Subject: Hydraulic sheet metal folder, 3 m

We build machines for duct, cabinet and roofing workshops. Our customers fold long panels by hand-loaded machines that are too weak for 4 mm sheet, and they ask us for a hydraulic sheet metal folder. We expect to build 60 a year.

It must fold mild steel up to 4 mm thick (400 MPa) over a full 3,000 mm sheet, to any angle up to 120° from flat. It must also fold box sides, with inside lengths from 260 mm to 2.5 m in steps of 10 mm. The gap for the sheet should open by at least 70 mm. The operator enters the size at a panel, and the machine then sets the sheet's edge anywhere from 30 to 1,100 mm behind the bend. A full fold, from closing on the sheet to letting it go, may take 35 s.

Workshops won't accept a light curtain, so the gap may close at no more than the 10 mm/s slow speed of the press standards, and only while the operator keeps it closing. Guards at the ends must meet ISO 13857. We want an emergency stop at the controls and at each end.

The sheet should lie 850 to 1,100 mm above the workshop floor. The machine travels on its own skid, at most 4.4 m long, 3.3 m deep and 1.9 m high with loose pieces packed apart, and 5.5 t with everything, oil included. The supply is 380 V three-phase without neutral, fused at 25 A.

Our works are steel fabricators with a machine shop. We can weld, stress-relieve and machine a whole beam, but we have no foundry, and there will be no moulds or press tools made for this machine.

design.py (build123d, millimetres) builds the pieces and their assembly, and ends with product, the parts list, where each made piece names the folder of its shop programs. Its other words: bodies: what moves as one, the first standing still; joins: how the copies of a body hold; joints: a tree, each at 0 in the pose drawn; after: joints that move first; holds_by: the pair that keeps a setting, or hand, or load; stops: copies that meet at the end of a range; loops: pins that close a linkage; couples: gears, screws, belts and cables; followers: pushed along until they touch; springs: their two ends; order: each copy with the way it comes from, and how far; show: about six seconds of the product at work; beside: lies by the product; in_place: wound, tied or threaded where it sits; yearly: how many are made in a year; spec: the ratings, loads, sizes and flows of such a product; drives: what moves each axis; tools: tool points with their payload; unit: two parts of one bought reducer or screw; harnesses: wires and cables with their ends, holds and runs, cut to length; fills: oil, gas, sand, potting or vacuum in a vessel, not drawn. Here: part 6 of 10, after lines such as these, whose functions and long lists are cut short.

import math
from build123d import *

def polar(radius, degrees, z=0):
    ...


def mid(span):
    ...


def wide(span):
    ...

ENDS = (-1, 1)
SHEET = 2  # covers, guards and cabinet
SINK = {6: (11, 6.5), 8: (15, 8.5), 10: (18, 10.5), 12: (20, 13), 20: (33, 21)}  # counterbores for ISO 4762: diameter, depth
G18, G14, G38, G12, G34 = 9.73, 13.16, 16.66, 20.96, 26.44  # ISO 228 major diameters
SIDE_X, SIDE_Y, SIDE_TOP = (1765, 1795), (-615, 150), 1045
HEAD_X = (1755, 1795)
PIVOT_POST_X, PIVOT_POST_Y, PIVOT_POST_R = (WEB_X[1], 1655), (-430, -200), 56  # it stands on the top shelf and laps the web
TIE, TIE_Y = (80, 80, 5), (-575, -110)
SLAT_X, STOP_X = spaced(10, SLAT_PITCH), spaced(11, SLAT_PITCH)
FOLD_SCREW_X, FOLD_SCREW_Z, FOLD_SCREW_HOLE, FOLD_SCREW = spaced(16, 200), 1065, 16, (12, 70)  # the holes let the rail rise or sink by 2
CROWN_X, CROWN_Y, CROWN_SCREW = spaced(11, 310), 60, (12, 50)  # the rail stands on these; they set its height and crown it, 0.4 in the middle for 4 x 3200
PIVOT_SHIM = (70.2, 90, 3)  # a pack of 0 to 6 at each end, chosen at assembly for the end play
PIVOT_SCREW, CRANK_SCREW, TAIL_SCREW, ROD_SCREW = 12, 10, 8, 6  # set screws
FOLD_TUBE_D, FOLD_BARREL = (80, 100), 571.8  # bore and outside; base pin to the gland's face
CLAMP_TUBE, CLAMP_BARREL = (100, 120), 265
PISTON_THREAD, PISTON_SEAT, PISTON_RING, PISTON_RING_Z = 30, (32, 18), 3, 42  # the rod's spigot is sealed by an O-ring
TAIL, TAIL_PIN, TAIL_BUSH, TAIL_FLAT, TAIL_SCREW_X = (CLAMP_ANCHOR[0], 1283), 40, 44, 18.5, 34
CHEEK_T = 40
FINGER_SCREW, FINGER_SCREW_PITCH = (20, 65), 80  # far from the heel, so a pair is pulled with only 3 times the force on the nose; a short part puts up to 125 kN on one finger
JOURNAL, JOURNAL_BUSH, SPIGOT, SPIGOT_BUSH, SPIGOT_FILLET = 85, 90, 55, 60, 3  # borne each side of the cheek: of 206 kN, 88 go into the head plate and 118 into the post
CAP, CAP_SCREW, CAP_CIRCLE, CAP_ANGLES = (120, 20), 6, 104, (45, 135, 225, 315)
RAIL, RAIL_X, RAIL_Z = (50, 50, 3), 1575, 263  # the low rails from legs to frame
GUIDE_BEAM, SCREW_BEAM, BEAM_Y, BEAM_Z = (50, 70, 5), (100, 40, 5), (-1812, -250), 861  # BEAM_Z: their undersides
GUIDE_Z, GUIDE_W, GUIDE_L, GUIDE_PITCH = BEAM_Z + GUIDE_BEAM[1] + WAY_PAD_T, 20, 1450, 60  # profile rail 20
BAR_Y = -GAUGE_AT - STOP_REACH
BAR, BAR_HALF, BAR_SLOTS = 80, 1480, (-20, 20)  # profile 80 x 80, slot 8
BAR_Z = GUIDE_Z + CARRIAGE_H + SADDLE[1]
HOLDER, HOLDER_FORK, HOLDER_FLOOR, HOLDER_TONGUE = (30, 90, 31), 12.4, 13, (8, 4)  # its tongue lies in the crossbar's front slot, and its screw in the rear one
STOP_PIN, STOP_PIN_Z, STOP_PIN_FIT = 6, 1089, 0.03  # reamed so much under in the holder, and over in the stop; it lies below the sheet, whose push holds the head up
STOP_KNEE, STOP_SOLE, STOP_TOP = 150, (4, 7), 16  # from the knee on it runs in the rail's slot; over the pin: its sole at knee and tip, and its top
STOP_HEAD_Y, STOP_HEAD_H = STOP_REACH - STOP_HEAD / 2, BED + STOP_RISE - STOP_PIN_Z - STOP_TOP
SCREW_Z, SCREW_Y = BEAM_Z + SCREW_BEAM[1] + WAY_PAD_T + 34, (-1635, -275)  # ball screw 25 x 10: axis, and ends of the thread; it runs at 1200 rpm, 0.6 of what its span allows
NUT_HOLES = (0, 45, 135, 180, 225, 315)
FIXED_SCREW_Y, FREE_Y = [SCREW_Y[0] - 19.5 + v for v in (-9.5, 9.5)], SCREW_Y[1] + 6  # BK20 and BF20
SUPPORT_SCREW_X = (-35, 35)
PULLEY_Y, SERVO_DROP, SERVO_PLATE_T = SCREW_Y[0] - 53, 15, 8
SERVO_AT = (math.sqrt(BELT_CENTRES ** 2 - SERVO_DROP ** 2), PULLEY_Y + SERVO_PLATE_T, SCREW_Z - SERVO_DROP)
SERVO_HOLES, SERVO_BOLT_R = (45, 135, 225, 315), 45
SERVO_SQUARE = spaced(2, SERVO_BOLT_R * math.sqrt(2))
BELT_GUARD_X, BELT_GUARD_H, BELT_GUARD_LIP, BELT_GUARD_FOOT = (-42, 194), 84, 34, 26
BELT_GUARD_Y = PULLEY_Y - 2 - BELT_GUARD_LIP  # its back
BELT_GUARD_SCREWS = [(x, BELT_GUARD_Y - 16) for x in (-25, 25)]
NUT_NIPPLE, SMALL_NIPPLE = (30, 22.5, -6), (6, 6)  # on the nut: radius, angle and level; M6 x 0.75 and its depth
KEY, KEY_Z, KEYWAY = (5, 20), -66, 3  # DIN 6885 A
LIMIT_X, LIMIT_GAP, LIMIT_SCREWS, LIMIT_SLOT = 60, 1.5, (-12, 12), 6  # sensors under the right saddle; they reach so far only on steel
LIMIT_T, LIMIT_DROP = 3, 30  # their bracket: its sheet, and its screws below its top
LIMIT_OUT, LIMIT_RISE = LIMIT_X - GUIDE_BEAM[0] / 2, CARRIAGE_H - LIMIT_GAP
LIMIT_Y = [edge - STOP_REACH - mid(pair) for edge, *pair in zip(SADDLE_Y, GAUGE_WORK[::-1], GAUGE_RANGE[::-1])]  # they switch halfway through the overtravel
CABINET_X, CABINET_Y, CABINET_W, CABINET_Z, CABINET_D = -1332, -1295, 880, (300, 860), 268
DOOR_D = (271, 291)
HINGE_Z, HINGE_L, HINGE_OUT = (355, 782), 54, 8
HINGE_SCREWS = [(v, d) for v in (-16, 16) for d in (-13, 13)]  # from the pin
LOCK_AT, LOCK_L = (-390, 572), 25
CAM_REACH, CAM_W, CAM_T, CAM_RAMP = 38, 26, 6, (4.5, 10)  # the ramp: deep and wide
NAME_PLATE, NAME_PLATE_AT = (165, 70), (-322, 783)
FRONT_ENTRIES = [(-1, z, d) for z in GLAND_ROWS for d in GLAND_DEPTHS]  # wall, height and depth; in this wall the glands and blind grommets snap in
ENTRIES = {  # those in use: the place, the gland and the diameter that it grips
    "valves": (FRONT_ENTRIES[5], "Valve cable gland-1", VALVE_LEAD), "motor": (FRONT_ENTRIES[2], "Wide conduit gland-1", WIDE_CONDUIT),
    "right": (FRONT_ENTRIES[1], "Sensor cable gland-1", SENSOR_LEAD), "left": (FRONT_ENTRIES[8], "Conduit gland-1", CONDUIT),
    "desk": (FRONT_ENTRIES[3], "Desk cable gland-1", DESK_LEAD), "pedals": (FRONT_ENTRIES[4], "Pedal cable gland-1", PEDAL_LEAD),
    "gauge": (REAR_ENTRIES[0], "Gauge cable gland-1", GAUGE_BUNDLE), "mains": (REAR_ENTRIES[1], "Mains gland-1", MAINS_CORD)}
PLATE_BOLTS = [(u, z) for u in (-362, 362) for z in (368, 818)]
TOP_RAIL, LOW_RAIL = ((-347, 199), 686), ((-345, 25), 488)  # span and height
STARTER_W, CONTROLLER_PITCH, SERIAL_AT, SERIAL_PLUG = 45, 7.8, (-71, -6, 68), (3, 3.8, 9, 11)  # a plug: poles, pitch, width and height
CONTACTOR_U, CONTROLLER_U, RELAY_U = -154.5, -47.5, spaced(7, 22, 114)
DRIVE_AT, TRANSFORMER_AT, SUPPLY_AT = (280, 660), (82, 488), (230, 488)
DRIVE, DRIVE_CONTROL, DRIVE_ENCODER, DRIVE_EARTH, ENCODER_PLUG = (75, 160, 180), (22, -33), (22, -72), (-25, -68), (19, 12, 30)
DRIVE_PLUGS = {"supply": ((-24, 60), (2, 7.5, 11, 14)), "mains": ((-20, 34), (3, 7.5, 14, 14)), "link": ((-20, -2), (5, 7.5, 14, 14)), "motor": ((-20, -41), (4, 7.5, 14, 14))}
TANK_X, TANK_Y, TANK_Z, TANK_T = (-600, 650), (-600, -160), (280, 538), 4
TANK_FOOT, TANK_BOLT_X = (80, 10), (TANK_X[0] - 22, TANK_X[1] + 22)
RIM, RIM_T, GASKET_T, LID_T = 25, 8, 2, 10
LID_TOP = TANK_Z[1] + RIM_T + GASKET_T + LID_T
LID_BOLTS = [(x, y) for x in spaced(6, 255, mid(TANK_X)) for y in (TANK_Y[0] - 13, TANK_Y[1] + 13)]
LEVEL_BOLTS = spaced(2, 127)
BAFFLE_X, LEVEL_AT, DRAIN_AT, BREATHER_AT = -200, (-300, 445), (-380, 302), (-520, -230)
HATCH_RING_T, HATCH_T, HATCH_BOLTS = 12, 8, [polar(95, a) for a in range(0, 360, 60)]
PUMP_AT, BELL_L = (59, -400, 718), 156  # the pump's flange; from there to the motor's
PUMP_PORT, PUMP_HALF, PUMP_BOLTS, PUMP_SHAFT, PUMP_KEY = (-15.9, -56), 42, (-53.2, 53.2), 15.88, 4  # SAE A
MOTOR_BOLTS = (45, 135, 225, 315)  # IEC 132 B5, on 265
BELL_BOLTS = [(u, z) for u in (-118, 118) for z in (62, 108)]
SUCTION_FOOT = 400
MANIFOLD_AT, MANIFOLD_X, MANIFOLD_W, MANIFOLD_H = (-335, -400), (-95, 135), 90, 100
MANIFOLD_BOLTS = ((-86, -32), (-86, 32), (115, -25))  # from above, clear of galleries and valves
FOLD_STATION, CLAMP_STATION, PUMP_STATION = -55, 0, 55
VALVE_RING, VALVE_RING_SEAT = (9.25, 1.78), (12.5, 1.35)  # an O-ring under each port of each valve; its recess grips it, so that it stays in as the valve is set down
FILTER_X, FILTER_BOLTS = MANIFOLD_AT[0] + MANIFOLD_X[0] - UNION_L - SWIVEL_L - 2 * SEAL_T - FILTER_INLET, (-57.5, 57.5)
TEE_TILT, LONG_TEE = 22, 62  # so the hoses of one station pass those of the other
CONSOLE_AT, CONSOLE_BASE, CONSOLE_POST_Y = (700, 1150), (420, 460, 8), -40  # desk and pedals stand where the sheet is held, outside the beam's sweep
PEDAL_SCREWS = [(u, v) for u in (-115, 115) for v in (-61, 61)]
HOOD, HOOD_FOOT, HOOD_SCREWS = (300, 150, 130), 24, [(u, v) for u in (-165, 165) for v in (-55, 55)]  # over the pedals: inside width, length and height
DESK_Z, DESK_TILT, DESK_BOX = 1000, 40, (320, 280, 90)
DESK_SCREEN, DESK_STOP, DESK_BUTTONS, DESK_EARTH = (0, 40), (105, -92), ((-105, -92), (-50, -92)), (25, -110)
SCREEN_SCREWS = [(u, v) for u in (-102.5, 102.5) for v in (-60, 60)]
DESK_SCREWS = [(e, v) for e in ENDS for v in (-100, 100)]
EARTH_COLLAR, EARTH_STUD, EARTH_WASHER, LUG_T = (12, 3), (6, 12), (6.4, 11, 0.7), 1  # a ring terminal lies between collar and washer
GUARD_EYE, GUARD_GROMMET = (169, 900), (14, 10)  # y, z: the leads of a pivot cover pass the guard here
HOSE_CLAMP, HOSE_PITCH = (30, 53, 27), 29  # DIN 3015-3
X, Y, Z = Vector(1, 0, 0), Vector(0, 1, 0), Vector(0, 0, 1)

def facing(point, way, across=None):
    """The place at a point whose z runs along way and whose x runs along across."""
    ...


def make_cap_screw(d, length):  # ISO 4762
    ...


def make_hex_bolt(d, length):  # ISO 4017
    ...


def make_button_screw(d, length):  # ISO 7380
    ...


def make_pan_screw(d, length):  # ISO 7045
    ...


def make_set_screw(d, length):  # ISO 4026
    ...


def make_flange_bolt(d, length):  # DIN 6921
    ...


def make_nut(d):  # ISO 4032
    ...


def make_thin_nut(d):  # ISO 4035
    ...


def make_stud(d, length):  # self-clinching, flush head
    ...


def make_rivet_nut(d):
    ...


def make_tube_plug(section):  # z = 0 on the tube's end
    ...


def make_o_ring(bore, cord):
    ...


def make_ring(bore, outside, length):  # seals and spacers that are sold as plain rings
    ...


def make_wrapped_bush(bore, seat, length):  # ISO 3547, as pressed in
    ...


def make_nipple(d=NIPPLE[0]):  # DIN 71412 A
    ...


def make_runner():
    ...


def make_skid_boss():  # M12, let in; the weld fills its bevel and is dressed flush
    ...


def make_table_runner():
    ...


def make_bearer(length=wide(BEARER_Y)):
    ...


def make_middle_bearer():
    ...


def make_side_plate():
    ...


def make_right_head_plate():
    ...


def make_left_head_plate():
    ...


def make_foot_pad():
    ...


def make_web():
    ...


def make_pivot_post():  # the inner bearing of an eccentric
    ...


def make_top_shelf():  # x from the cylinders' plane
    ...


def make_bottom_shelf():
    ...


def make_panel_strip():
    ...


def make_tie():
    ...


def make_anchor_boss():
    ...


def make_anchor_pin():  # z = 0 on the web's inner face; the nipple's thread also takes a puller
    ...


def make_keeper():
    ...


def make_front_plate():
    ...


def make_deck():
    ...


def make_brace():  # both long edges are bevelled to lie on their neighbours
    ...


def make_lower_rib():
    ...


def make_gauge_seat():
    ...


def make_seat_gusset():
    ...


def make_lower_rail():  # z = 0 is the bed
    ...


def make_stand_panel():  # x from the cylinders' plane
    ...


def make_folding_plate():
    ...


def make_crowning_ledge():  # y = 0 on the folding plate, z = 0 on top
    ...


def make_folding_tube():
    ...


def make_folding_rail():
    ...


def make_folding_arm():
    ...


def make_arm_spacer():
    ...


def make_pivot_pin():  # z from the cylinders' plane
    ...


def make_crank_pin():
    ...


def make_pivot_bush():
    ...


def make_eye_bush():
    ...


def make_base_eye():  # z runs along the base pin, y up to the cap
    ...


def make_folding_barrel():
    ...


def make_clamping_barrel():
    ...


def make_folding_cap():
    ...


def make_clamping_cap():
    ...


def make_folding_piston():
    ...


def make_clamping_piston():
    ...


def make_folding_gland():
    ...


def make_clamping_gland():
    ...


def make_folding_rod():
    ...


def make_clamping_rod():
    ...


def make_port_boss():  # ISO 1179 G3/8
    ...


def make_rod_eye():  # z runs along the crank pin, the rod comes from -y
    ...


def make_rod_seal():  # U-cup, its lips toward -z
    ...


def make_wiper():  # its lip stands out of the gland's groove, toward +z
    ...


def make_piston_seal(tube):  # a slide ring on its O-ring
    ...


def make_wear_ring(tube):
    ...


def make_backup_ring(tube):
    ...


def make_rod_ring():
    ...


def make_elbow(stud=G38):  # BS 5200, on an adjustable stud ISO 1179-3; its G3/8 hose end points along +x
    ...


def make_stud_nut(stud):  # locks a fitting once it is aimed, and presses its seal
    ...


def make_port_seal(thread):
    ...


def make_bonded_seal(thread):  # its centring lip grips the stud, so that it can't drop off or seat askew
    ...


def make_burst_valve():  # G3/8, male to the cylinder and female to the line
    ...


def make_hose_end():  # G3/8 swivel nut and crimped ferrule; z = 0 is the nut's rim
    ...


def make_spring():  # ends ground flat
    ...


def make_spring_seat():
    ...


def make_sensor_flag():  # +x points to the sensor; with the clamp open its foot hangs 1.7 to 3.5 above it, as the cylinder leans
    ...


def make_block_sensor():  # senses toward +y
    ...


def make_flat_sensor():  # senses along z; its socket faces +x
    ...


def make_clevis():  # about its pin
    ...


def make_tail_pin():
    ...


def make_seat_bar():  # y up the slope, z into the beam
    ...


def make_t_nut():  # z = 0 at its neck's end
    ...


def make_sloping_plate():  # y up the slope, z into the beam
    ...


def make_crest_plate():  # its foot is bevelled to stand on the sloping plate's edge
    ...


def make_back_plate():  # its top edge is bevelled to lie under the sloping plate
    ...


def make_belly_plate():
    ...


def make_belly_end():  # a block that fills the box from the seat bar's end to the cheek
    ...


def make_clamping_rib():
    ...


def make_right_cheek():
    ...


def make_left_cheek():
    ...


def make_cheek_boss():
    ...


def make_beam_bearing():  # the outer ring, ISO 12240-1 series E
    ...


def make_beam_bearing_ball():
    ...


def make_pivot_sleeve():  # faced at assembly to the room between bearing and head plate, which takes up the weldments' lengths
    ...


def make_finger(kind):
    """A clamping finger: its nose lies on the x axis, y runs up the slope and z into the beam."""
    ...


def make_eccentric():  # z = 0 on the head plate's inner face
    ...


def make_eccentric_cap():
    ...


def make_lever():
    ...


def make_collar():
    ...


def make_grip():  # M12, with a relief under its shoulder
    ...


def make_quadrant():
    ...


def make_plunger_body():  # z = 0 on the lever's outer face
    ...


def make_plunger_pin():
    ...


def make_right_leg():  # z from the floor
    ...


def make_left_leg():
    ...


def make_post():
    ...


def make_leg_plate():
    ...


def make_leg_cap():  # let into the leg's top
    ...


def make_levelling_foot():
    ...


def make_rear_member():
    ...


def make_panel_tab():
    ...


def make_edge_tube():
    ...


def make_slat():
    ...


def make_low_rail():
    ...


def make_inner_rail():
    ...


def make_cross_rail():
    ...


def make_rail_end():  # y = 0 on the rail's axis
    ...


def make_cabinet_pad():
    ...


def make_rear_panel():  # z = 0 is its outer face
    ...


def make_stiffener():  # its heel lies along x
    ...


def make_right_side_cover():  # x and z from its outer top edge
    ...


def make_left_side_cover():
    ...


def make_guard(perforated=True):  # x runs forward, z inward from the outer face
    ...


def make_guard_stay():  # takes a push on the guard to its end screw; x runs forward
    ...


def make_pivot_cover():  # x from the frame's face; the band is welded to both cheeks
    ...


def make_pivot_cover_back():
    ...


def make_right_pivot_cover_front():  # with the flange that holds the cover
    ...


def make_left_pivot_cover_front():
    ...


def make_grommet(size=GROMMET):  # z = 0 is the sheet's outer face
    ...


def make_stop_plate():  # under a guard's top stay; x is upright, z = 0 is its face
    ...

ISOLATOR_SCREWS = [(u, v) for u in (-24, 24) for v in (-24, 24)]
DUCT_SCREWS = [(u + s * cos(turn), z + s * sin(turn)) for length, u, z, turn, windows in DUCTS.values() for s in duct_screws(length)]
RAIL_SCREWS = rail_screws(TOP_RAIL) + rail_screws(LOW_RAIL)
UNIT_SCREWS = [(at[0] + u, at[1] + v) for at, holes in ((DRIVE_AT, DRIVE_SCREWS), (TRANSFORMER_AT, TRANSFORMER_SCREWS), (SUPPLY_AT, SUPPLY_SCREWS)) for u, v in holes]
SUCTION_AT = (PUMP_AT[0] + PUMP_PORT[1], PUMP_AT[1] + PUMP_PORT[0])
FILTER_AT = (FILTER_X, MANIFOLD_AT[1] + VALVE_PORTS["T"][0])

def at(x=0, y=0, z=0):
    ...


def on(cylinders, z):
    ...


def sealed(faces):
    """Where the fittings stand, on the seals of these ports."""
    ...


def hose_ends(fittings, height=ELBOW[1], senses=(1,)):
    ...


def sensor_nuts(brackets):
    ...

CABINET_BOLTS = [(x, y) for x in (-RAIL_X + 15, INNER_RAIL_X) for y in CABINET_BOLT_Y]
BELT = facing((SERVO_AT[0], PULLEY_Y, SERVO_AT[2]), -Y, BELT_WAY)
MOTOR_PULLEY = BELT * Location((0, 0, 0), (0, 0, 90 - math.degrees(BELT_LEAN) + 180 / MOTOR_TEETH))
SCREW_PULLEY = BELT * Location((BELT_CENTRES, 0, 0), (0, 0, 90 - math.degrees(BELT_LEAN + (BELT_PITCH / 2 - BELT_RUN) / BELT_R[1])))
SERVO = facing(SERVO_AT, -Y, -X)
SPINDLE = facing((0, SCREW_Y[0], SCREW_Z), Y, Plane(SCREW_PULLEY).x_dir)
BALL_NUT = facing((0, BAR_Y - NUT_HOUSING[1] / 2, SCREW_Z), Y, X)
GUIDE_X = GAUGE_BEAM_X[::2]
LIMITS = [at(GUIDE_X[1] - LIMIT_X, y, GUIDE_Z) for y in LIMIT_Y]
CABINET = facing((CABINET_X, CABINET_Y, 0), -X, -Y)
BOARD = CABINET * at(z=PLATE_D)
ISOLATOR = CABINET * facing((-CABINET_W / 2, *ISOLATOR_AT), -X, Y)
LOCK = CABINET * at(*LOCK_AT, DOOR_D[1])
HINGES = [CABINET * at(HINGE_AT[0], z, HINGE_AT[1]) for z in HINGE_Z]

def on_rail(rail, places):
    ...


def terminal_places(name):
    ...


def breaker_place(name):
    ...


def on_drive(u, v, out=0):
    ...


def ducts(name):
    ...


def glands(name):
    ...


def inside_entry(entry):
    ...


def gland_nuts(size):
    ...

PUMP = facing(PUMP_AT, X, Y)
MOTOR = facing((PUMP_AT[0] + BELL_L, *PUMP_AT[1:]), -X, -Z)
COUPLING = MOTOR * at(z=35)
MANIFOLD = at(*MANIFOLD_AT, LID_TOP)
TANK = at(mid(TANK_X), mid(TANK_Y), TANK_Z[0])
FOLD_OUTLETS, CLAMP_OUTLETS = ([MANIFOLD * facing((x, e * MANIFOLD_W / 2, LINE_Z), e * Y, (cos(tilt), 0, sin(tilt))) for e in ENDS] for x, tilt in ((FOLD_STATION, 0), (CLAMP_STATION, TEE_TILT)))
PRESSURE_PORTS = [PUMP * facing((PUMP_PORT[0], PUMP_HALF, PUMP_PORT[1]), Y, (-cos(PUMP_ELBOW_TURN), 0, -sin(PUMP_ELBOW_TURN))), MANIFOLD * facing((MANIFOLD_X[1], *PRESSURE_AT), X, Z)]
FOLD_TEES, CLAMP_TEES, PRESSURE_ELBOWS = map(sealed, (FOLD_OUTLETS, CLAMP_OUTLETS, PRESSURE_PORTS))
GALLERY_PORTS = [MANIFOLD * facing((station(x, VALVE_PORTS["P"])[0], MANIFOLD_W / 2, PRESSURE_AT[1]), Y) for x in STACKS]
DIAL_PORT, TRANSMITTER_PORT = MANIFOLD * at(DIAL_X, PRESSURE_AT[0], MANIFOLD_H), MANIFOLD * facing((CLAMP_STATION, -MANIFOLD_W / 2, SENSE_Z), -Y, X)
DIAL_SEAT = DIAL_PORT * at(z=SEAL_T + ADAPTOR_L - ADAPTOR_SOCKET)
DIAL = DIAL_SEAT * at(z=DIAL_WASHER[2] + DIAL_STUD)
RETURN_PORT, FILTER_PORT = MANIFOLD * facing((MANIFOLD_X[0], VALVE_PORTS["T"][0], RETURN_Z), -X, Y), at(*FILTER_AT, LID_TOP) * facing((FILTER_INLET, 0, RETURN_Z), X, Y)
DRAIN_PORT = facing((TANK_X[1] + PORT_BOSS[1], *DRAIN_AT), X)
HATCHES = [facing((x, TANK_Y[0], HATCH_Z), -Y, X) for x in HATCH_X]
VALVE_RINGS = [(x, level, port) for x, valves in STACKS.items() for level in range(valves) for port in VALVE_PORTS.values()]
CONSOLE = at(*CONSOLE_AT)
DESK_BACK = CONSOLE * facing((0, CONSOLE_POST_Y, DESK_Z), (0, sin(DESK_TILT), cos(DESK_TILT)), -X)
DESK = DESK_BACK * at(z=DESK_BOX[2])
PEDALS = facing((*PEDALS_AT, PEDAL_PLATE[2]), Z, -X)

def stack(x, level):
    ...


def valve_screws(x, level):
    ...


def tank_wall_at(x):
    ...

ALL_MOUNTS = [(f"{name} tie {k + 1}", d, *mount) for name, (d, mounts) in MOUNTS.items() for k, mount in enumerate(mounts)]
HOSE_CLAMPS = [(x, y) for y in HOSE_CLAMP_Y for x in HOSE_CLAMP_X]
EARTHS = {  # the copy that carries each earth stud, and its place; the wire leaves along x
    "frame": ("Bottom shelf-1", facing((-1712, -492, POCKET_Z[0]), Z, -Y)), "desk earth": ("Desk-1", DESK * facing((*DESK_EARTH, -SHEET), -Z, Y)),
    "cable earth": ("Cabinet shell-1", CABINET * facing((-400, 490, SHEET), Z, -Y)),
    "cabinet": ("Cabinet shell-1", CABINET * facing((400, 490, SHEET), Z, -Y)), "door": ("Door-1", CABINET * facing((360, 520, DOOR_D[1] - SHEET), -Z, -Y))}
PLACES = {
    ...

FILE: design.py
    "Stop head": [at(x, BAR_Y + STOP_HEAD_Y, STOP_PIN_Z + STOP_TOP) for x in STOP_X],
    "Gauge stop screw": [at(x, BAR_Y + BAR_SLOTS[0], BAR_Z + BAR + HOLDER_FLOOR - SINK[8][1]) for x in STOP_X],
    "Ball screw": [SPINDLE],
    "Screw key": [SPINDLE * facing((8.5 - KEYWAY, 0, KEY_Z), X, Z)],
    "Ball nut": [BALL_NUT],
    "Ball nut screw": [BALL_NUT * facing(polar(25.5, a, -12), -Z) for a in NUT_HOLES],
    "Ball nut nipple": [BALL_NUT * facing(polar(*NUT_NIPPLE), polar(1, NUT_NIPPLE[1]), Z)],
    "Nut housing": [at(0, BAR_Y, SCREW_Z)],
    "Fixed support": [facing((0, SCREW_Y[0], SCREW_Z), Y, -X)],
    "Fixed bearing": [facing((0, SCREW_Y[0], SCREW_Z), -Y)],
    "Free support": [facing((0, FREE_Y, SCREW_Z), Y, -X)],
    "Free bearing": [facing((0, SCREW_Y[1], SCREW_Z), Y)],
    "Circlip": [facing((0, SCREW_Y[1] + 12.05, SCREW_Z), Y)],
    "Support screw": [at(x, y, SCREW_Z + 16) for x in SUPPORT_SCREW_X for y in (*FIXED_SCREW_Y, FREE_Y)],
    "Screw pulley": [SCREW_PULLEY],
    "Motor pulley": [MOTOR_PULLEY],
    "Screw pulley screw": [SCREW_PULLEY * facing((0, 8.5 + 6, 4), Y)],
    "Motor pulley screw": [MOTOR_PULLEY * facing((0, 9.5 + 6, 4), Y)],
    "Belt": [BELT * at(z=18)],
    "Servo plate": [facing(SERVO_AT, -Y, X)],
    "Servo housing": [SERVO],
    "Servo shaft": [MOTOR_PULLEY * at(z=-SERVO_PLATE_T)],
    "Servo screw": [SERVO * facing(polar(SERVO_BOLT_R, a, -8), -Z) for a in SERVO_HOLES],
    "Servo strip": [SERVO * facing((0, v, SERVO_PLATE_T), -Z, X) for v in SERVO_SQUARE],
    "Belt guard": [facing((mid(BELT_GUARD_X), BELT_GUARD_Y, BEAM_Z + SCREW_BEAM[1] + BELT_GUARD_H / 2), Y, X)],
    "Belt guard screw": [at(x, y, BEAM_Z + SCREW_BEAM[1] + SHEET) for x, y in BELT_GUARD_SCREWS],
    "Limit bracket": [facing((GUIDE_X[1] - GUIDE_BEAM[0] / 2, y, GUIDE_Z), Z, -X) for y in LIMIT_Y],
    "Limit bracket screw": [facing((GUIDE_X[1] - GUIDE_BEAM[0] / 2 - LIMIT_T, y + v, GUIDE_Z - LIMIT_DROP), -X) for y in LIMIT_Y for v in LIMIT_SCREWS],
    "Limit sensor": [p * at(z=LIMIT_RISE) for p in LIMITS],
    "Limit sensor nut": sensor_nuts(LIMITS),
    # Cabinet
    "Cabinet shell": [CABINET],
    "Cabinet roof": [CABINET * Location((0, CABINET_Z[1], 0), (0, 0, 180))],
    "Cabinet floor": [CABINET * at(y=CABINET_Z[0])],
    "Cabinet bolt": [at(x, y, CABINET_Z[0] + SHEET) for x, y in CABINET_BOLTS],
    "Plate boss": [CABINET * at(u, z, SHEET) for u, z in PLATE_BOLTS],
    "Mounting plate": [BOARD],
    "Plate bolt": [BOARD * at(u, z) for u, z in PLATE_BOLTS],
    "Door": [CABINET * facing((0, mid(CABINET_Z), DOOR_D[1]), -Z, -X)],
    "Door seal": [CABINET * facing((0, mid(CABINET_Z), DOOR_D[1] - SHEET), -Z, X)],
    "Name plate": [CABINET * at(*NAME_PLATE_AT, DOOR_D[1])],
    "Fixed leaf": HINGES,
    "Door leaf": HINGES,
    "Fixed leaf screw": [p * facing((4 - HINGE_OUT, v, d), X) for p in HINGES for v, d in HINGE_SCREWS if d < 0],
    "Door leaf screw": [p * facing((4 - HINGE_OUT, v, d), X) for p in HINGES for v, d in HINGE_SCREWS if d > 0],
    "Fixed leaf nut": [p * facing((-HINGE_OUT - SHEET, v, d), -X) for p in HINGES for v, d in HINGE_SCREWS if d < 0],
    "Door leaf nut": [p * facing((-HINGE_OUT - SHEET, v, d), -X) for p in HINGES for v, d in HINGE_SCREWS if d > 0],
    "Lock barrel": [LOCK],
    "Lock nut": [LOCK * facing((0, 0, -SHEET), -Z, X)],
    "Lock plug": [LOCK],
    "Lock cam": [LOCK * at(z=-LOCK_L - 0.1)],
    "Lock cam screw": [LOCK * facing((0, 0, -LOCK_L - CAM_T - 0.1), -Z)],  # with thread lock
    "Isolator front": [ISOLATOR],
    "Isolator body": [ISOLATOR],
    "Isolator screw": [ISOLATOR * at(u, v, 6) for u, v in ISOLATOR_SCREWS],
    "Top duct": ducts("Top duct"),
    "Top duct cover": ducts("Top duct"),
    "Middle duct": ducts("Middle duct"),
    "Middle duct cover": ducts("Middle duct"),
    "Bottom duct": ducts("Bottom duct"),
    "Bottom duct cover": ducts("Bottom duct"),
    "Front duct": ducts("Front duct"),
    "Front duct cover": ducts("Front duct"),
    "Rear duct": ducts("Rear duct"),
    "Rear duct cover": ducts("Rear duct"),
    "Short duct": ducts("Short duct"),
    "Short duct cover": ducts("Short duct"),
    "Duct screw": [BOARD * at(u, z, 1.5) for u, z in DUCT_SCREWS],
    "Top rail": on_rail(TOP_RAIL, [mid(TOP_RAIL[0])]),
    "Terminal rail": on_rail(LOW_RAIL, [mid(LOW_RAIL[0])]),
    "Rail screw": [BOARD * at(u, z, 1) for u, z in RAIL_SCREWS],
    "Pump breaker": breaker_place("Pump breaker"),
    "Pump breaker handle": breaker_place("Pump breaker"),
    "Servo breaker": breaker_place("Servo breaker"),
    "Servo breaker handle": breaker_place("Servo breaker"),
    "Transformer breaker": breaker_place("Transformer breaker"),
    "Transformer breaker handle": breaker_place("Transformer breaker"),
    "Control breaker": breaker_place("Control breaker"),
    "Control breaker handle": breaker_place("Control breaker"),
    "Contactor": on_rail(TOP_RAIL, [CONTACTOR_U]),
    "Contactor front": on_rail(TOP_RAIL, [CONTACTOR_U]),
    "Overload relay": on_rail(TOP_RAIL, [CONTACTOR_U]),
    "Overload front": on_rail(TOP_RAIL, [CONTACTOR_U]),
    "Controller": on_rail(TOP_RAIL, [CONTROLLER_U]),
    "Terminal cover": [BOARD * Location((CONTROLLER_U, TOP_RAIL[1], 0), (0, 0, turn)) for turn in (0, 180)],
    "Serial plug": [BOARD * at(CONTROLLER_U, TOP_RAIL[1]) * Location(SERIAL_AT, (0, 0, -90))],
    "Relay socket": on_rail(TOP_RAIL, RELAY_U),
    "Relay": on_rail(TOP_RAIL, RELAY_U),
    "Relay lever": on_rail(TOP_RAIL, RELAY_U),
    "Terminal": terminal_places("Terminal"),
    "Power terminal": terminal_places("Power terminal"),
    "Earth terminal": terminal_places("Earth terminal"),
    "Servo drive": [BOARD * at(*DRIVE_AT)],
    "Drive supply plug": [on_drive(*DRIVE_PLUGS["supply"][0])],
    "Drive mains plug": [on_drive(*DRIVE_PLUGS["mains"][0])],
    "Drive link plug": [on_drive(*DRIVE_PLUGS["link"][0])],
    "Drive motor plug": [on_drive(*DRIVE_PLUGS["motor"][0])],
    "Drive encoder plug": [on_drive(*DRIVE_ENCODER)],
    "Transformer": [BOARD * at(*TRANSFORMER_AT)],
    "Primary terminals": [BOARD * at(*TRANSFORMER_AT)],
    "Secondary terminals": [BOARD * Location((*TRANSFORMER_AT, 0), (0, 0, 180))],
    "Transformer plate": [BOARD * at(*TRANSFORMER_AT)],
    "Power supply": [BOARD * at(*SUPPLY_AT)],

    "Unit screw": [BOARD * at(u, z, t) for (u, z), t in zip(UNIT_SCREWS, (3, 3, 2, 2, 2, 2, 1.5, 1.5))],
    # Power unit
    "Tank shell": [TANK],
    "Tank end": [tank_wall_at(TANK_X[0] + TANK_T / 2)],
    "Drain end": [tank_wall_at(TANK_X[1] - TANK_T / 2)],
    "Baffle": [tank_wall_at(BAFFLE_X)],
    "Tank rim": [TANK * at(z=wide(TANK_Z))],
    "Hatch ring": HATCHES,
    "Hatch gasket": on(HATCHES, HATCH_RING_T),
    "Hatch cover": on(HATCHES, HATCH_RING_T + GASKET_T),
    "Hatch bolt": [p * Location(bolt) for p in on(HATCHES, HATCH_RING_T + GASKET_T + HATCH_T) for bolt in HATCH_BOLTS],
    "Tank foot": [facing((x, 0, TANK_Z[0] - TANK_FOOT[1] / 2), e * Z, e * X) for e, x in zip(ENDS, TANK_X)],
    "Tank bolt": [at(x, y, TANK_Z[0]) for x in TANK_BOLT_X for y in TIE_Y],
    "Lid gasket": [TANK * at(z=wide(TANK_Z) + RIM_T)],
    "Tank lid": [TANK * at(z=LID_TOP - LID_T - TANK_Z[0])],
    "Lid bolt": [at(x, y, LID_TOP) for x, y in LID_BOLTS],
    "Level gauge": [facing((LEVEL_AT[0], TANK_Y[0], LEVEL_AT[1]), -Y, X)],
    "Level gauge nut": [facing((LEVEL_AT[0], TANK_Y[0] + TANK_T, LEVEL_AT[1] + v), Y) for v in LEVEL_BOLTS],
    "Drain port": [facing((TANK_X[1], *DRAIN_AT), X)],
    "Drain plug": sealed([DRAIN_PORT]),
    "Drain plug seal": [DRAIN_PORT],
    "Breather": [at(*BREATHER_AT, LID_TOP)],
    "Motor housing": [MOTOR],
    "Motor cowl": [MOTOR],
    "Motor shaft": [MOTOR],
    "Motor bolt": [MOTOR * facing(polar(132.5, a, -14), -Z) for a in MOTOR_BOLTS],
    "Motor hub": [COUPLING],
    "Spider": [COUPLING],
    "Pump hub": [COUPLING],
    "Hub screw": [COUPLING * facing((0, -r - 20, z), -Y) for r, z in ((19, 20), (PUMP_SHAFT / 2, 100))],
    "Bell housing": [PUMP],
    "Bell bolt": [at(PUMP_AT[0] + z, PUMP_AT[1] + u, LID_TOP + 14) for u, z in BELL_BOLTS],
    "Pump housing": [PUMP],
    "Pump shaft": [PUMP * Location((0, 0, 0), (0, 0, 90))],
    "Pump screw": [PUMP * facing((0, v, -16), -Z) for v in PUMP_BOLTS],
    "Suction pipe": [at(*SUCTION_AT, SUCTION_FOOT)],
    "Suction nut": [facing((*SUCTION_AT, PUMP_AT[2] - PUMP_HALF), -Z, X)],
    "Pipe grommet": [at(*SUCTION_AT, LID_TOP)],
    "Strainer": [at(*SUCTION_AT, SUCTION_FOOT + 14)],
    "Manifold": [MANIFOLD],
    "Manifold screw": [MANIFOLD * at(x, y, MANIFOLD_H) for x, y in MANIFOLD_BOLTS],
    "Gallery plug": sealed(GALLERY_PORTS),
    "Gallery plug seal": GALLERY_PORTS,
    "Valve O-ring": [stack(x, level) * at(*port, VALVE_RING_SEAT[1] / 2) for x, level, port in VALVE_RINGS],
    "Relief valve": [stack(PUMP_STATION, 0)],
    "Reducing valve": [stack(CLAMP_STATION, 0)],
    "Clamp counterbalance valve": [stack(CLAMP_STATION, 1)],
    "Pilot check valve": [stack(CLAMP_STATION, 2)],
    "Flow regulator": [stack(CLAMP_STATION, 3)],
    "Counterbalance valve": [stack(FOLD_STATION, 0)],
    "Directional valve": [stack(FOLD_STATION, 1), stack(CLAMP_STATION, 4)],
    "Directional solenoid": [p * Location((0, 0, 0), (0, 0, turn)) for p in (stack(FOLD_STATION, 1), stack(CLAMP_STATION, 4)) for turn in (0, 180)],
    "Unloading valve": [stack(PUMP_STATION, 1)],
    "Unloading solenoid": [stack(PUMP_STATION, 1)],
    "Valve screw": valve_screws(FOLD_STATION, 1) + valve_screws(PUMP_STATION, 1),
    "Valve stud": valve_screws(CLAMP_STATION, 4),
    "Folding tee": FOLD_TEES,
    "Folding tee nut": FOLD_TEES,
    "Clamping tee": CLAMP_TEES,
    "Clamping tee nut": CLAMP_TEES,
    "Folding tee seal": FOLD_OUTLETS,
    "Clamping tee seal": CLAMP_OUTLETS,
    "Tee hose end": hose_ends(FOLD_TEES, LONG_TEE, ENDS) + hose_ends(CLAMP_TEES, senses=ENDS),
    "Pressure elbow": PRESSURE_ELBOWS,
    "Pressure elbow nut": PRESSURE_ELBOWS,
    "Pressure elbow seal": PRESSURE_PORTS,
    "Pressure hose end": hose_ends(PRESSURE_ELBOWS),
    "Return union": sealed([RETURN_PORT]),
    "Return union seal": [RETURN_PORT],
    "Return swivel": sealed([FILTER_PORT]),
    "Return swivel seal": [FILTER_PORT],
    "Return filter": [at(*FILTER_AT, LID_TOP)],
    "Filter screw": [at(FILTER_AT[0], FILTER_AT[1] + v, LID_TOP + 9) for v in FILTER_BOLTS],
    "Instrument seal": [DIAL_PORT, TRANSMITTER_PORT],
    "Gauge adaptor": sealed([DIAL_PORT]),
    "Gauge sealing washer": [DIAL_SEAT],
    "Pressure gauge": [DIAL],
    "Gauge face": [DIAL],
    "Transmitter": sealed([TRANSMITTER_PORT]),
    # Console
    "Console base": [CONSOLE],
    "Console post": [CONSOLE * at(0, CONSOLE_POST_Y, CONSOLE_BASE[2])],
    "Desk back": [DESK_BACK],
    "Desk": [DESK * facing((0, 0, 0), -Z, -X)],
    "Desk screw": [DESK_BACK * facing((e * DESK_BOX[0] / 2, v, 12), e * X) for e, v in DESK_SCREWS],
    "Desk nut": [DESK_BACK * facing((e * (DESK_BOX[0] / 2 - 2 * SHEET), v, 12), -e * X) for e, v in DESK_SCREWS],
    "Screen": [DESK * at(*DESK_SCREEN)],
    "Screen glass": [DESK * at(*DESK_SCREEN)],
    "Screen screw": [DESK * at(*DESK_SCREEN) * facing((u, v, -SHEET), -Z) for u, v in SCREEN_SCREWS],
    "Button body": [DESK * at(*p) for p in DESK_BUTTONS],
    "Button cap": [DESK * at(*p) for p in DESK_BUTTONS],
    "Button contacts": [DESK * at(*p) for p in DESK_BUTTONS],
    "Pedal plate": [PEDALS],
    "Foot switch": [PEDALS],
    "Clamp pedal": [PEDALS],
    "Fold pedal": [PEDALS],
    "Foot switch screw": [PEDALS * at(u, v, 3) for u, v in PEDAL_SCREWS],
    "Pedal hood": [PEDALS],
    "Pedal divider": [PEDALS * facing((0, 0, HOOD[2]), X, Y)],
    "Pedal hood screw": [PEDALS * at(u, v, SHEET) for u, v in HOOD_SCREWS],
    # Wiring and hoses
    "Tie mount": [facing(*place) for name, d, host, *place in ALL_MOUNTS],
    "Earth stud": [place for host, place in EARTHS.values()],
    "Earth nut": [place * at(z=EARTH_COLLAR[1] + LUG_T) for host, place in EARTHS.values()],
    "Mains gland": glands("Mains gland"),
    "Gauge cable gland": glands("Gauge cable gland"),
    "Wide conduit gland": glands("Wide conduit gland"),
    "Conduit gland": glands("Conduit gland"),
    "Valve cable gland": glands("Valve cable gland"),
    "Sensor cable gland": glands("Sensor cable gland"),
    "Desk cable gland": glands("Desk cable gland"),
    "Pedal cable gland": glands("Pedal cable gland"),
    "Blanking plug": [inside_entry(entry) for entry in FRONT_ENTRIES if entry not in [used for used, copy, d in ENTRIES.values()]],
    "Gland nut": gland_nuts(20),
    "Wide gland nut": gland_nuts(25),
    "Guard grommet": [facing((-SIDE_X[1], *GUARD_EYE), -X)],
    "Hose clamp": [at(x, y, LID_TOP) for x, y in HOSE_CLAMPS],
    "Hose clamp bolt": [at(x, y, LID_TOP + HOSE_CLAMP[2]) for x, y in HOSE_CLAMPS],
}
ARTICLES = {  # one line of the parts list, and the uses of its copies
    "Anchor boss": ("Inner anchor boss", "Outer anchor boss"), "Folding arm": ("Inner arm", "Outer arm"), "Port boss": ("Folding port", "Clamping port", "Drain port"),
    "Grease nipple": ("Anchor nipple", "Pivot nipple", "Crank nipple", "Tail nipple"), "Small grease nipple": ("Carriage nipple", "Ball nut nipple"),
    "Base eye": ("Folding base eye", "Clamping base eye"), "Eye bush": ("Folding base bush", "Rod eye bush", "Clamping base bush"),
    "Rod seal": ("Folding rod seal", "Clamping rod seal"), "Rod wiper": ("Folding wiper", "Clamping wiper"), "Rod guide ring": ("Folding rod guide ring", "Clamping rod guide ring"),
    "Piston O-ring": ("Folding piston O-ring", "Clamping piston O-ring"), "Piston screw": ("Folding piston screw", "Clamping piston screw"),
    "Port seal": ("Folding port seal", "Clamping port seal", "Drain plug seal"), "Burst valve": ("Folding burst valve", "Clamping burst valve"),
    "Fitting seal": ("Folding elbow seal", "Clamping elbow seal"), "Cylinder elbow": ("Folding elbow", "Clamping elbow"),
    "Cylinder elbow nut": ("Folding elbow nut", "Clamping elbow nut"), "Hose end": ("Folding hose end", "Clamping hose end", "Tee hose end", "Pressure hose end"),
    "Rivet nut": ("Slat nut", "Leg nut", "Hanger nut"),
    "Pulley screw": ("Screw pulley screw", "Motor pulley screw"), "Pivot cover screw": ("Pivot cover screw", "Encoder bracket screw", "Stand panel screw"),
    "Limit bracket": ("Limit bracket", "Home bracket"), "Limit bracket screw": ("Limit bracket screw", "Home bracket screw", "Belt guard screw"),
    "Limit sensor": ("Limit sensor", "Home sensor"), "Limit sensor nut": ("Limit sensor nut", "Home sensor nut"),
    "Leaf screw": ("Fixed leaf screw", "Door leaf screw", "Lock cam screw"), "Leaf nut": ("Fixed leaf nut", "Door leaf nut"),
    "Plate screw": ("Duct screw", "Rail screw"), "Unit screw": ("Unit screw", "Stop station screw", "Foot switch screw"), "Lid bolt": ("Lid bolt", "Hatch bolt"),
    "Console screw": ("Desk screw", "Pedal hood screw"), "Keeper screw": ("Keeper screw", "Filter screw"),
    "Guard screw": ("Guard screw", "Edge tube screw", "Gauge stop screw"), "Quadrant screw": ("Quadrant screw", "Pump screw"),
    "Slat screw": ("Slat screw", "Stop block screw", "Crossbar screw"), "Encoder screw": ("Encoder screw", "Screen screw"),
    "Servo screw": ("Servo screw", "Ball nut screw"), "Isolator screw": ("Isolator screw", "Gap sensor screw"), "Tail set screw": ("Tail set screw", "Hub screw")}


def places(article):
    return [place for use in ARTICLES[article] for place in PLACES[use]]


if __name__ == "__main__":
    assembly = Compound(children=[
        *[place * piece for piece in [make_bearer()] for place in PLACES["Bearer"]],  # Bearer
        *[place * piece for piece in [make_middle_bearer()] for place in PLACES["Middle bearer"]],  # Middle bearer
        *[place * piece for piece in [make_runner()] for place in PLACES["Runner"]],  # Runner
        *[place * piece for piece in [make_table_runner()] for place in PLACES["Table runner"]],  # Table runner
        *[place * piece for piece in [make_hex_bolt(12, 40)] for place in PLACES["Skid bolt"]],  # Skid bolt
        *[place * piece for piece in [make_skid_boss()] for place in PLACES["Skid boss"]],  # Skid boss
        *[place * piece for piece in [make_side_plate()] for place in PLACES["Side plate"]],  # Side plate
        *[place * piece for piece in [make_left_head_plate()] for place in PLACES["Left head plate"]],  # Left head plate
        *[place * piece for piece in [make_right_head_plate()] for place in PLACES["Right head plate"]],  # Right head plate
        *[place * piece for piece in [make_foot_pad()] for place in PLACES["Foot pad"]],  # Foot pad
        *[place * piece for piece in [make_web()] for place in PLACES["Web"]],  # Web
        *[place * piece for piece in [make_pivot_post()] for place in PLACES["Pivot post"]],  # Pivot post
        *[place * piece for piece in [make_top_shelf()] for place in PLACES["Top shelf"]],  # Top shelf
        *[place * piece for piece in [make_bottom_shelf()] for place in PLACES["Bottom shelf"]],  # Bottom shelf
        *[place * piece for piece in [make_panel_strip()] for place in PLACES["Panel strip"]],  # Panel strip
        *[place * piece for piece in [make_tie()] for place in PLACES["Tie"]],  # Tie
        *[place * piece for piece in [make_rivet_nut(10)] for place in PLACES["Tie nut"]],  # Tie nut
        *[place * piece for piece in [make_anchor_boss()] for place in places("Anchor boss")],  # Anchor boss
        *[place * piece for piece in [make_front_plate()] for place in PLACES["Front plate"]],  # Front plate
        *[place * piece for piece in [make_deck()] for place in PLACES["Deck"]],  # Deck
        *[place * piece for piece in [make_brace()] for place in PLACES["Brace"]],  # Brace
        *[place * piece for piece in [make_lower_rib()] for place in PLACES["Lower rib"]],  # Lower rib
        *[place * piece for piece in [make_gauge_seat()] for place in PLACES["Gauge seat"]],  # Gauge seat
        *[place * piece for piece in [make_seat_gusset()] for place in PLACES["Seat gusset"]],  # Seat gusset
        *[place * piece for piece in [make_lower_rail()] for place in PLACES["Lower rail"]],  # Lower rail
        *[place * piece for piece in [make_cap_screw(12, 50)] for place in PLACES["Lower rail screw"]],  # Lower rail screw
        *[place * piece for piece in [make_anchor_pin()] for place in PLACES["Anchor pin"]],  # Anchor pin
        *[place * piece for piece in [make_nipple()] for place in places("Grease nipple")],  # Grease nipple
        *[place * piece for piece in [make_keeper()] for place in PLACES["Keeper"]],  # Keeper
        *[place * piece for piece in [make_cap_screw(8, 20)] for place in places("Keeper screw")],  # Keeper screw
        *[place * piece for piece in [make_stand_panel()] for place in PLACES["Stand panel"]],  # Stand panel
        *[place * piece for piece in [make_folding_plate()] for place in PLACES["Folding plate"]],  # Folding plate
        *[place * piece for piece in [make_folding_tube()] for place in PLACES["Folding tube"]],  # Folding tube
        *[place * piece for piece in [make_crowning_ledge()] for place in PLACES["Crowning ledge"]],  # Crowning ledge
        *[place * piece for piece in [make_hex_bolt(*CROWN_SCREW)] for place in PLACES["Crowning screw"]],  # Crowning screw
        *[place * piece for piece in [make_nut(12)] for place in PLACES["Crowning nut"]],  # Crowning nut
        *[place * piece for piece in [make_folding_arm()] for place in places("Folding arm")],  # Folding arm
        *[place * piece for piece in [make_arm_spacer()] for place in PLACES["Arm spacer"]],  # Arm spacer
        *[place * piece for piece in [make_folding_rail()] for place in PLACES["Folding rail"]],  # Folding rail
        *[place * piece for piece in [make_flange_bolt(*FOLD_SCREW)] for place in PLACES["Folding rail screw, thread lock"]],  # Folding rail screw, thread lock
        *[place * piece for piece in [make_pivot_bush()] for place in PLACES["Pivot bush"]],  # Pivot bush
        *[place * piece for piece in [make_ring(*PIVOT_SHIM)] for place in PLACES["Pivot shims"]],  # Pivot shims
        *[place * piece for piece in [make_pivot_pin()] for place in PLACES["Pivot pin"]],  # Pivot pin
        *[place * piece for piece in [make_set_screw(12, 35)] for place in PLACES["Pivot set screw"]],  # Pivot set screw
        *[place * piece for piece in [make_crank_pin()] for place in PLACES["Crank pin"]],  # Crank pin
        *[place * piece for piece in [make_set_screw(10, 25)] for place in PLACES["Crank set screw"]],  # Crank set screw
        *[place * piece for piece in [make_folding_cap()] for place in PLACES["Folding cap"]],  # Folding cap
        *[place * piece for piece in [make_base_eye()] for place in places("Base eye")],  # Base eye
        *[place * piece for piece in [make_folding_barrel()] for place in PLACES["Folding barrel"]],  # Folding barrel
        *[place * piece for piece in [make_port_boss()] for place in places("Port boss")],  # Port boss
        *[place * piece for piece in [make_bonded_seal(G38)] for place in places("Port seal")],  # Port seal
        *[place * piece for piece in [make_burst_valve()] for place in places("Burst valve")],  # Burst valve
        *[place * piece for piece in [make_port_seal(G38)] for place in places("Fitting seal")],  # Fitting seal
        *[place * piece for piece in [make_elbow()] for place in places("Cylinder elbow")],  # Cylinder elbow
        *[place * piece for piece in [make_stud_nut(G38)] for place in places("Cylinder elbow nut")],  # Cylinder elbow nut
        *[place * piece for piece in [make_hose_end()] for place in places("Hose end")],  # Hose end
        *[place * piece for piece in [make_eye_bush()] for place in places("Eye bush")],  # Eye bush
        *[place * piece for piece in [make_folding_gland()] for place in PLACES["Folding gland"]],  # Folding gland
        *[place * piece for piece in [make_o_ring(74, 4)] for place in PLACES["Folding gland ring"]],  # Folding gland ring
        *[place * piece for piece in [make_backup_ring(FOLD_TUBE_D)] for place in PLACES["Folding back-up ring"]],  # Folding back-up ring
        *[place * piece for piece in [make_rod_seal()] for place in places("Rod seal")],  # Rod seal
        *[place * piece for piece in [make_wiper()] for place in places("Rod wiper")],  # Rod wiper
        *[place * piece for piece in [make_rod_ring()] for place in places("Rod guide ring")],  # Rod guide ring
        *[place * piece for piece in [make_folding_piston()] for place in PLACES["Folding piston"]],  # Folding piston
        *[place * piece for piece in [make_piston_seal(FOLD_TUBE_D)] for place in PLACES["Folding piston seal"]],  # Folding piston seal
        *[place * piece for piece in [make_wear_ring(FOLD_TUBE_D)] for place in PLACES["Folding piston guide ring"]],  # Folding piston guide ring
        *[place * piece for piece in [make_o_ring(31, PISTON_RING)] for place in places("Piston O-ring")],  # Piston O-ring
        *[place * piece for piece in [make_folding_rod()] for place in PLACES["Folding rod"]],  # Folding rod
        *[place * piece for piece in [make_set_screw(ROD_SCREW, 8)] for place in places("Piston screw")],  # Piston screw
        *[place * piece for piece in [make_rod_eye()] for place in PLACES["Rod eye"]],  # Rod eye
        *[place * piece for piece in [make_set_screw(ROD_SCREW, 10)] for place in PLACES["Rod eye screw"]],  # Rod eye screw
        *[place * piece for piece in [make_clamping_cap()] for place in PLACES["Clamping cap"]],  # Clamping cap
        *[place * piece for piece in [make_clamping_barrel()] for place in PLACES["Clamping barrel"]],  # Clamping barrel
        *[place * piece for piece in [make_clamping_gland()] for place in PLACES["Clamping gland"]],  # Clamping gland
        *[place * piece for piece in [make_o_ring(94, 4)] for place in PLACES["Clamping gland ring"]],  # Clamping gland ring
        *[place * piece for piece in [make_backup_ring(CLAMP_TUBE)] for place in PLACES["Clamping back-up ring"]],  # Clamping back-up ring
        *[place * piece for piece in [make_clamping_piston()] for place in PLACES["Clamping piston"]],  # Clamping piston
        *[place * piece for piece in [make_piston_seal(CLAMP_TUBE)] for place in PLACES["Clamping piston seal"]],  # Clamping piston seal
        *[place * piece for piece in [make_wear_ring(CLAMP_TUBE)] for place in PLACES["Clamping piston guide ring"]],  # Clamping piston guide ring
        *[place * piece for piece in [make_clamping_rod()] for place in PLACES["Clamping rod"]],  # Clamping rod
        *[place * piece for piece in [make_spring()] for place in PLACES["Clamp spring"]],  # Clamp spring
        *[place * piece for piece in [make_spring_seat()] for place in PLACES["Spring seat"]],  # Spring seat
        *[place * piece for piece in [make_sensor_flag()] for place in PLACES["Sensor flag"]],  # Sensor flag
        *[place * piece for piece in [make_thin_nut(36)] for place in PLACES["Rod lock nut"]],  # Rod lock nut
        *[place * piece for piece in [make_clevis()] for place in PLACES["Clevis"]],  # Clevis
        *[place * piece for piece in [make_tail_pin()] for place in PLACES["Tail pin"]],  # Tail pin
        *[place * piece for piece in [make_set_screw(8, 20)] for place in places("Tail set screw")],  # Tail set screw
        *[place * piece for piece in [make_block_sensor()] for place in PLACES["Open sensor"]],  # Open sensor
        *[place * piece for piece in [make_pan_screw(3, 25)] for place in PLACES["Open sensor screw"]],  # Open sensor screw
        *[place * piece for piece in [make_flat_sensor()] for place in PLACES["Gap sensor"]],  # Gap sensor
        *[place * piece for piece in [make_sloping_plate()] for place in PLACES["Sloping plate"]],  # Sloping plate
        *[place * piece for piece in [make_seat_bar()] for place in PLACES["Seat bar"]],  # Seat bar
        *[place * piece for piece in [make_crest_plate()] for place in PLACES["Crest plate"]],  # Crest plate
        *[place * piece for piece in [make_back_plate()] for place in PLACES["Back plate"]],  # Back plate
        *[place * piece for piece in [make_belly_plate()] for place in PLACES["Belly plate"]],  # Belly plate
        *[place * piece for piece in [make_belly_end()] for place in PLACES["Belly end"]],  # Belly end
        *[place * piece for piece in [make_clamping_rib()] for place in PLACES["Clamping rib"]],  # Clamping rib
        *[place * piece for piece in [make_left_cheek()] for place in PLACES["Left cheek"]],  # Left cheek
        *[place * piece for piece in [make_right_cheek()] for place in PLACES["Right cheek"]],  # Right cheek
        *[place * piece for piece in [make_cheek_boss()] for place in PLACES["Cheek boss"]],  # Cheek boss
        *[place * piece for piece in [make_beam_bearing()] for place in PLACES["Beam bearing"]],  # Beam bearing
        *[place * piece for piece in [make_beam_bearing_ball()] for place in PLACES["Beam bearing ball"]],  # Beam bearing ball
        *[place * piece for piece in [make_pivot_sleeve()] for place in PLACES["Pivot sleeve"]],  # Pivot sleeve
        *[place * piece for piece in [make_wrapped_bush(TAIL_PIN, TAIL_BUSH, CHEEK_T)] for place in PLACES["Tail bush"]],  # Tail bush
        *[place * piece for piece in [make_finger("Wide finger")] for place in PLACES["Wide finger"]],  # Wide finger
        *[place * piece for piece in [make_finger("Middle finger")] for place in PLACES["Middle finger"]],  # Middle finger
        *[place * piece for piece in [make_finger("Right finger")] for place in PLACES["Right finger"]],  # Right finger
        *[place * piece for piece in [make_finger("Left finger")] for place in PLACES["Left finger"]],  # Left finger
        *[place * piece for piece in [make_finger("Narrow finger 80")] for place in PLACES["Narrow finger 80"]],  # Narrow finger 80
        *[place * piece for piece in [make_finger("Narrow finger 70")] for place in PLACES["Narrow finger 70"]],  # Narrow finger 70
        *[place * piece for piece in [make_finger("Narrow finger 50")] for place in PLACES["Narrow finger 50"]],  # Narrow finger 50
        *[place * piece for piece in [make_t_nut()] for place in PLACES["Finger nut"]],  # Finger nut
        *[place * piece for piece in [make_cap_screw(*FINGER_SCREW)] for place in PLACES["Finger screw"]],  # Finger screw
        *[place * piece for piece in [make_wrapped_bush(JOURNAL, JOURNAL_BUSH, wide(HEAD_X))] for place in PLACES["Journal bush"]],  # Journal bush
        *[place * piece for piece in [make_wrapped_bush(SPIGOT, SPIGOT_BUSH, wide(PIVOT_POST_X))] for place in PLACES["Spigot bush"]],  # Spigot bush
        *[place * piece for piece in [make_eccentric()] for place in PLACES["Eccentric"]],  # Eccentric
        *[place * piece for piece in [make_eccentric_cap()] for place in PLACES["Eccentric cap"]],  # Eccentric cap
        *[place * piece for piece in [make_cap_screw(CAP_SCREW, 20)] for place in PLACES["Eccentric cap screw"]],  # Eccentric cap screw
        *[place * piece for piece in [make_quadrant()] for place in PLACES["Quadrant"]],  # Quadrant
        *[place * piece for piece in [make_cap_screw(10, 30)] for place in places("Quadrant screw")],  # Quadrant screw
        *[place * piece for piece in [make_lever()] for place in PLACES["Lever"]],  # Lever
        *[place * piece for piece in [make_collar()] for place in PLACES["Collar"]],  # Collar
        *[place * piece for piece in [make_cap_screw(12, 35)] for place in PLACES["Collar screw"]],  # Collar screw
        *[place * piece for piece in [make_grip()] for place in PLACES["Grip"]],  # Grip
        *[place * piece for piece in [make_plunger_body()] for place in PLACES["Plunger body"]],  # Plunger body
        *[place * piece for piece in [make_plunger_pin()] for place in PLACES["Plunger pin"]],  # Plunger pin
        *[place * piece for piece in [make_left_leg()] for place in PLACES["Left leg"]],  # Left leg
        *[place * piece for piece in [make_right_leg()] for place in PLACES["Right leg"]],  # Right leg
        *[place * piece for piece in [make_post()] for place in PLACES["Post"]],  # Post
        *[place * piece for piece in [make_leg_plate()] for place in PLACES["Leg plate"]],  # Leg plate
        *[place * piece for piece in [make_leg_cap()] for place in PLACES["Leg cap"]],  # Leg cap
        *[place * piece for piece in [make_levelling_foot()] for place in PLACES["Levelling foot"]],  # Levelling foot
        *[place * piece for piece in [make_nut(16)] for place in PLACES["Foot nut"]],  # Foot nut
        *[place * piece for piece in [make_rear_member()] for place in PLACES["Rear member"]],  # Rear member
        *[place * piece for piece in [make_panel_tab()] for place in PLACES["Panel tab"]],  # Panel tab
        *[place * piece for piece in [make_edge_tube()] for place in PLACES["Edge tube"]],  # Edge tube
        *[place * piece for piece in [make_low_rail()] for place in PLACES["Low rail"]],  # Low rail
        *[place * piece for piece in [make_inner_rail()] for place in PLACES["Inner rail"]],  # Inner rail
        *[place * piece for piece in [make_tube_plug(RAIL)] for place in PLACES["Inner rail plug"]],  # Inner rail plug
        *[place * piece for piece in [make_cross_rail()] for place in PLACES["Cross rail"]],  # Cross rail
        *[place * piece for piece in [make_rail_end()] for place in PLACES["Rail end"]],  # Rail end
        *[place * piece for piece in [make_hex_bolt(10, 30)] for place in PLACES["Rail end bolt"]],  # Rail end bolt
        *[place * piece for piece in [make_cabinet_pad()] for place in PLACES["Cabinet pad"]],  # Cabinet pad
        *[place * piece for piece in [make_slat()] for place in PLACES["Slat"]],  # Slat
        *[place * piece for piece in [make_cap_screw(8, 25)] for place in places("Slat screw")],  # Slat screw
        *[place * piece for piece in [make_rivet_nut(8)] for place in places("Rivet nut")],  # Rivet nut
        *[place * piece for piece in [make_rear_panel()] for place in PLACES["Rear panel"]],  # Rear panel
        *[place * piece for piece in [make_stiffener()] for place in PLACES["Stiffener"]],  # Stiffener
        *[place * piece for piece in [make_button_screw(8, 10)] for place in PLACES["Rear panel screw"]],  # Rear panel screw
        *[place * piece for piece in [make_button_screw(8, 20)] for place in PLACES["Leg screw"]],  # Leg screw
        *[place * piece for piece in [make_left_side_cover()] for place in PLACES["Left side cover"]],  # Left side cover
        *[place * piece for piece in [make_right_side_cover()] for place in PLACES["Right side cover"]],  # Right side cover
        *[place * piece for piece in [make_stud(6, 15)] for place in PLACES["Cover stud"]],  # Cover stud
        *[place * piece for piece in [make_nut(6)] for place in PLACES["Hexagon nut"]],  # Hexagon nut
        *[place * piece for piece in [make_guard()] for place in PLACES["Guard"]],  # Guard
        *[place * piece for piece in [make_cap_screw(8, 16)] for place in places("Guard screw")],  # Guard screw
        *[place * piece for piece in [make_guard_stay()] for place in PLACES["Guard stay"]],  # Guard stay
        *[place * piece for piece in [make_cap_screw(8, 35)] for place in PLACES["Stay screw"]],  # Stay screw
        *[place * piece for piece in [make_pivot_cover()] for place in PLACES["Pivot cover"]],  # Pivot cover
        *[place * piece for piece in [make_pivot_cover_back()] for place in PLACES["Pivot cover back"]],  # Pivot cover back
        *[place * piece for piece in [make_left_pivot_cover_front()] for place in PLACES["Left pivot cover front"]],  # Left pivot cover front
        *[place * piece for piece in [make_right_pivot_cover_front()] for place in PLACES["Right pivot cover front"]],  # Right pivot cover front
        *[place * piece for piece in [make_button_screw(6, 12)] for place in places("Pivot cover screw")],  # Pivot cover screw
        *[place * piece for piece in [make_grommet()] for place in PLACES["Pivot cover grommet"]],  # Pivot cover grommet

        *[place * piece for piece in [make_stop_plate()] for place in PLACES["Stop plate"]],  # Stop plate
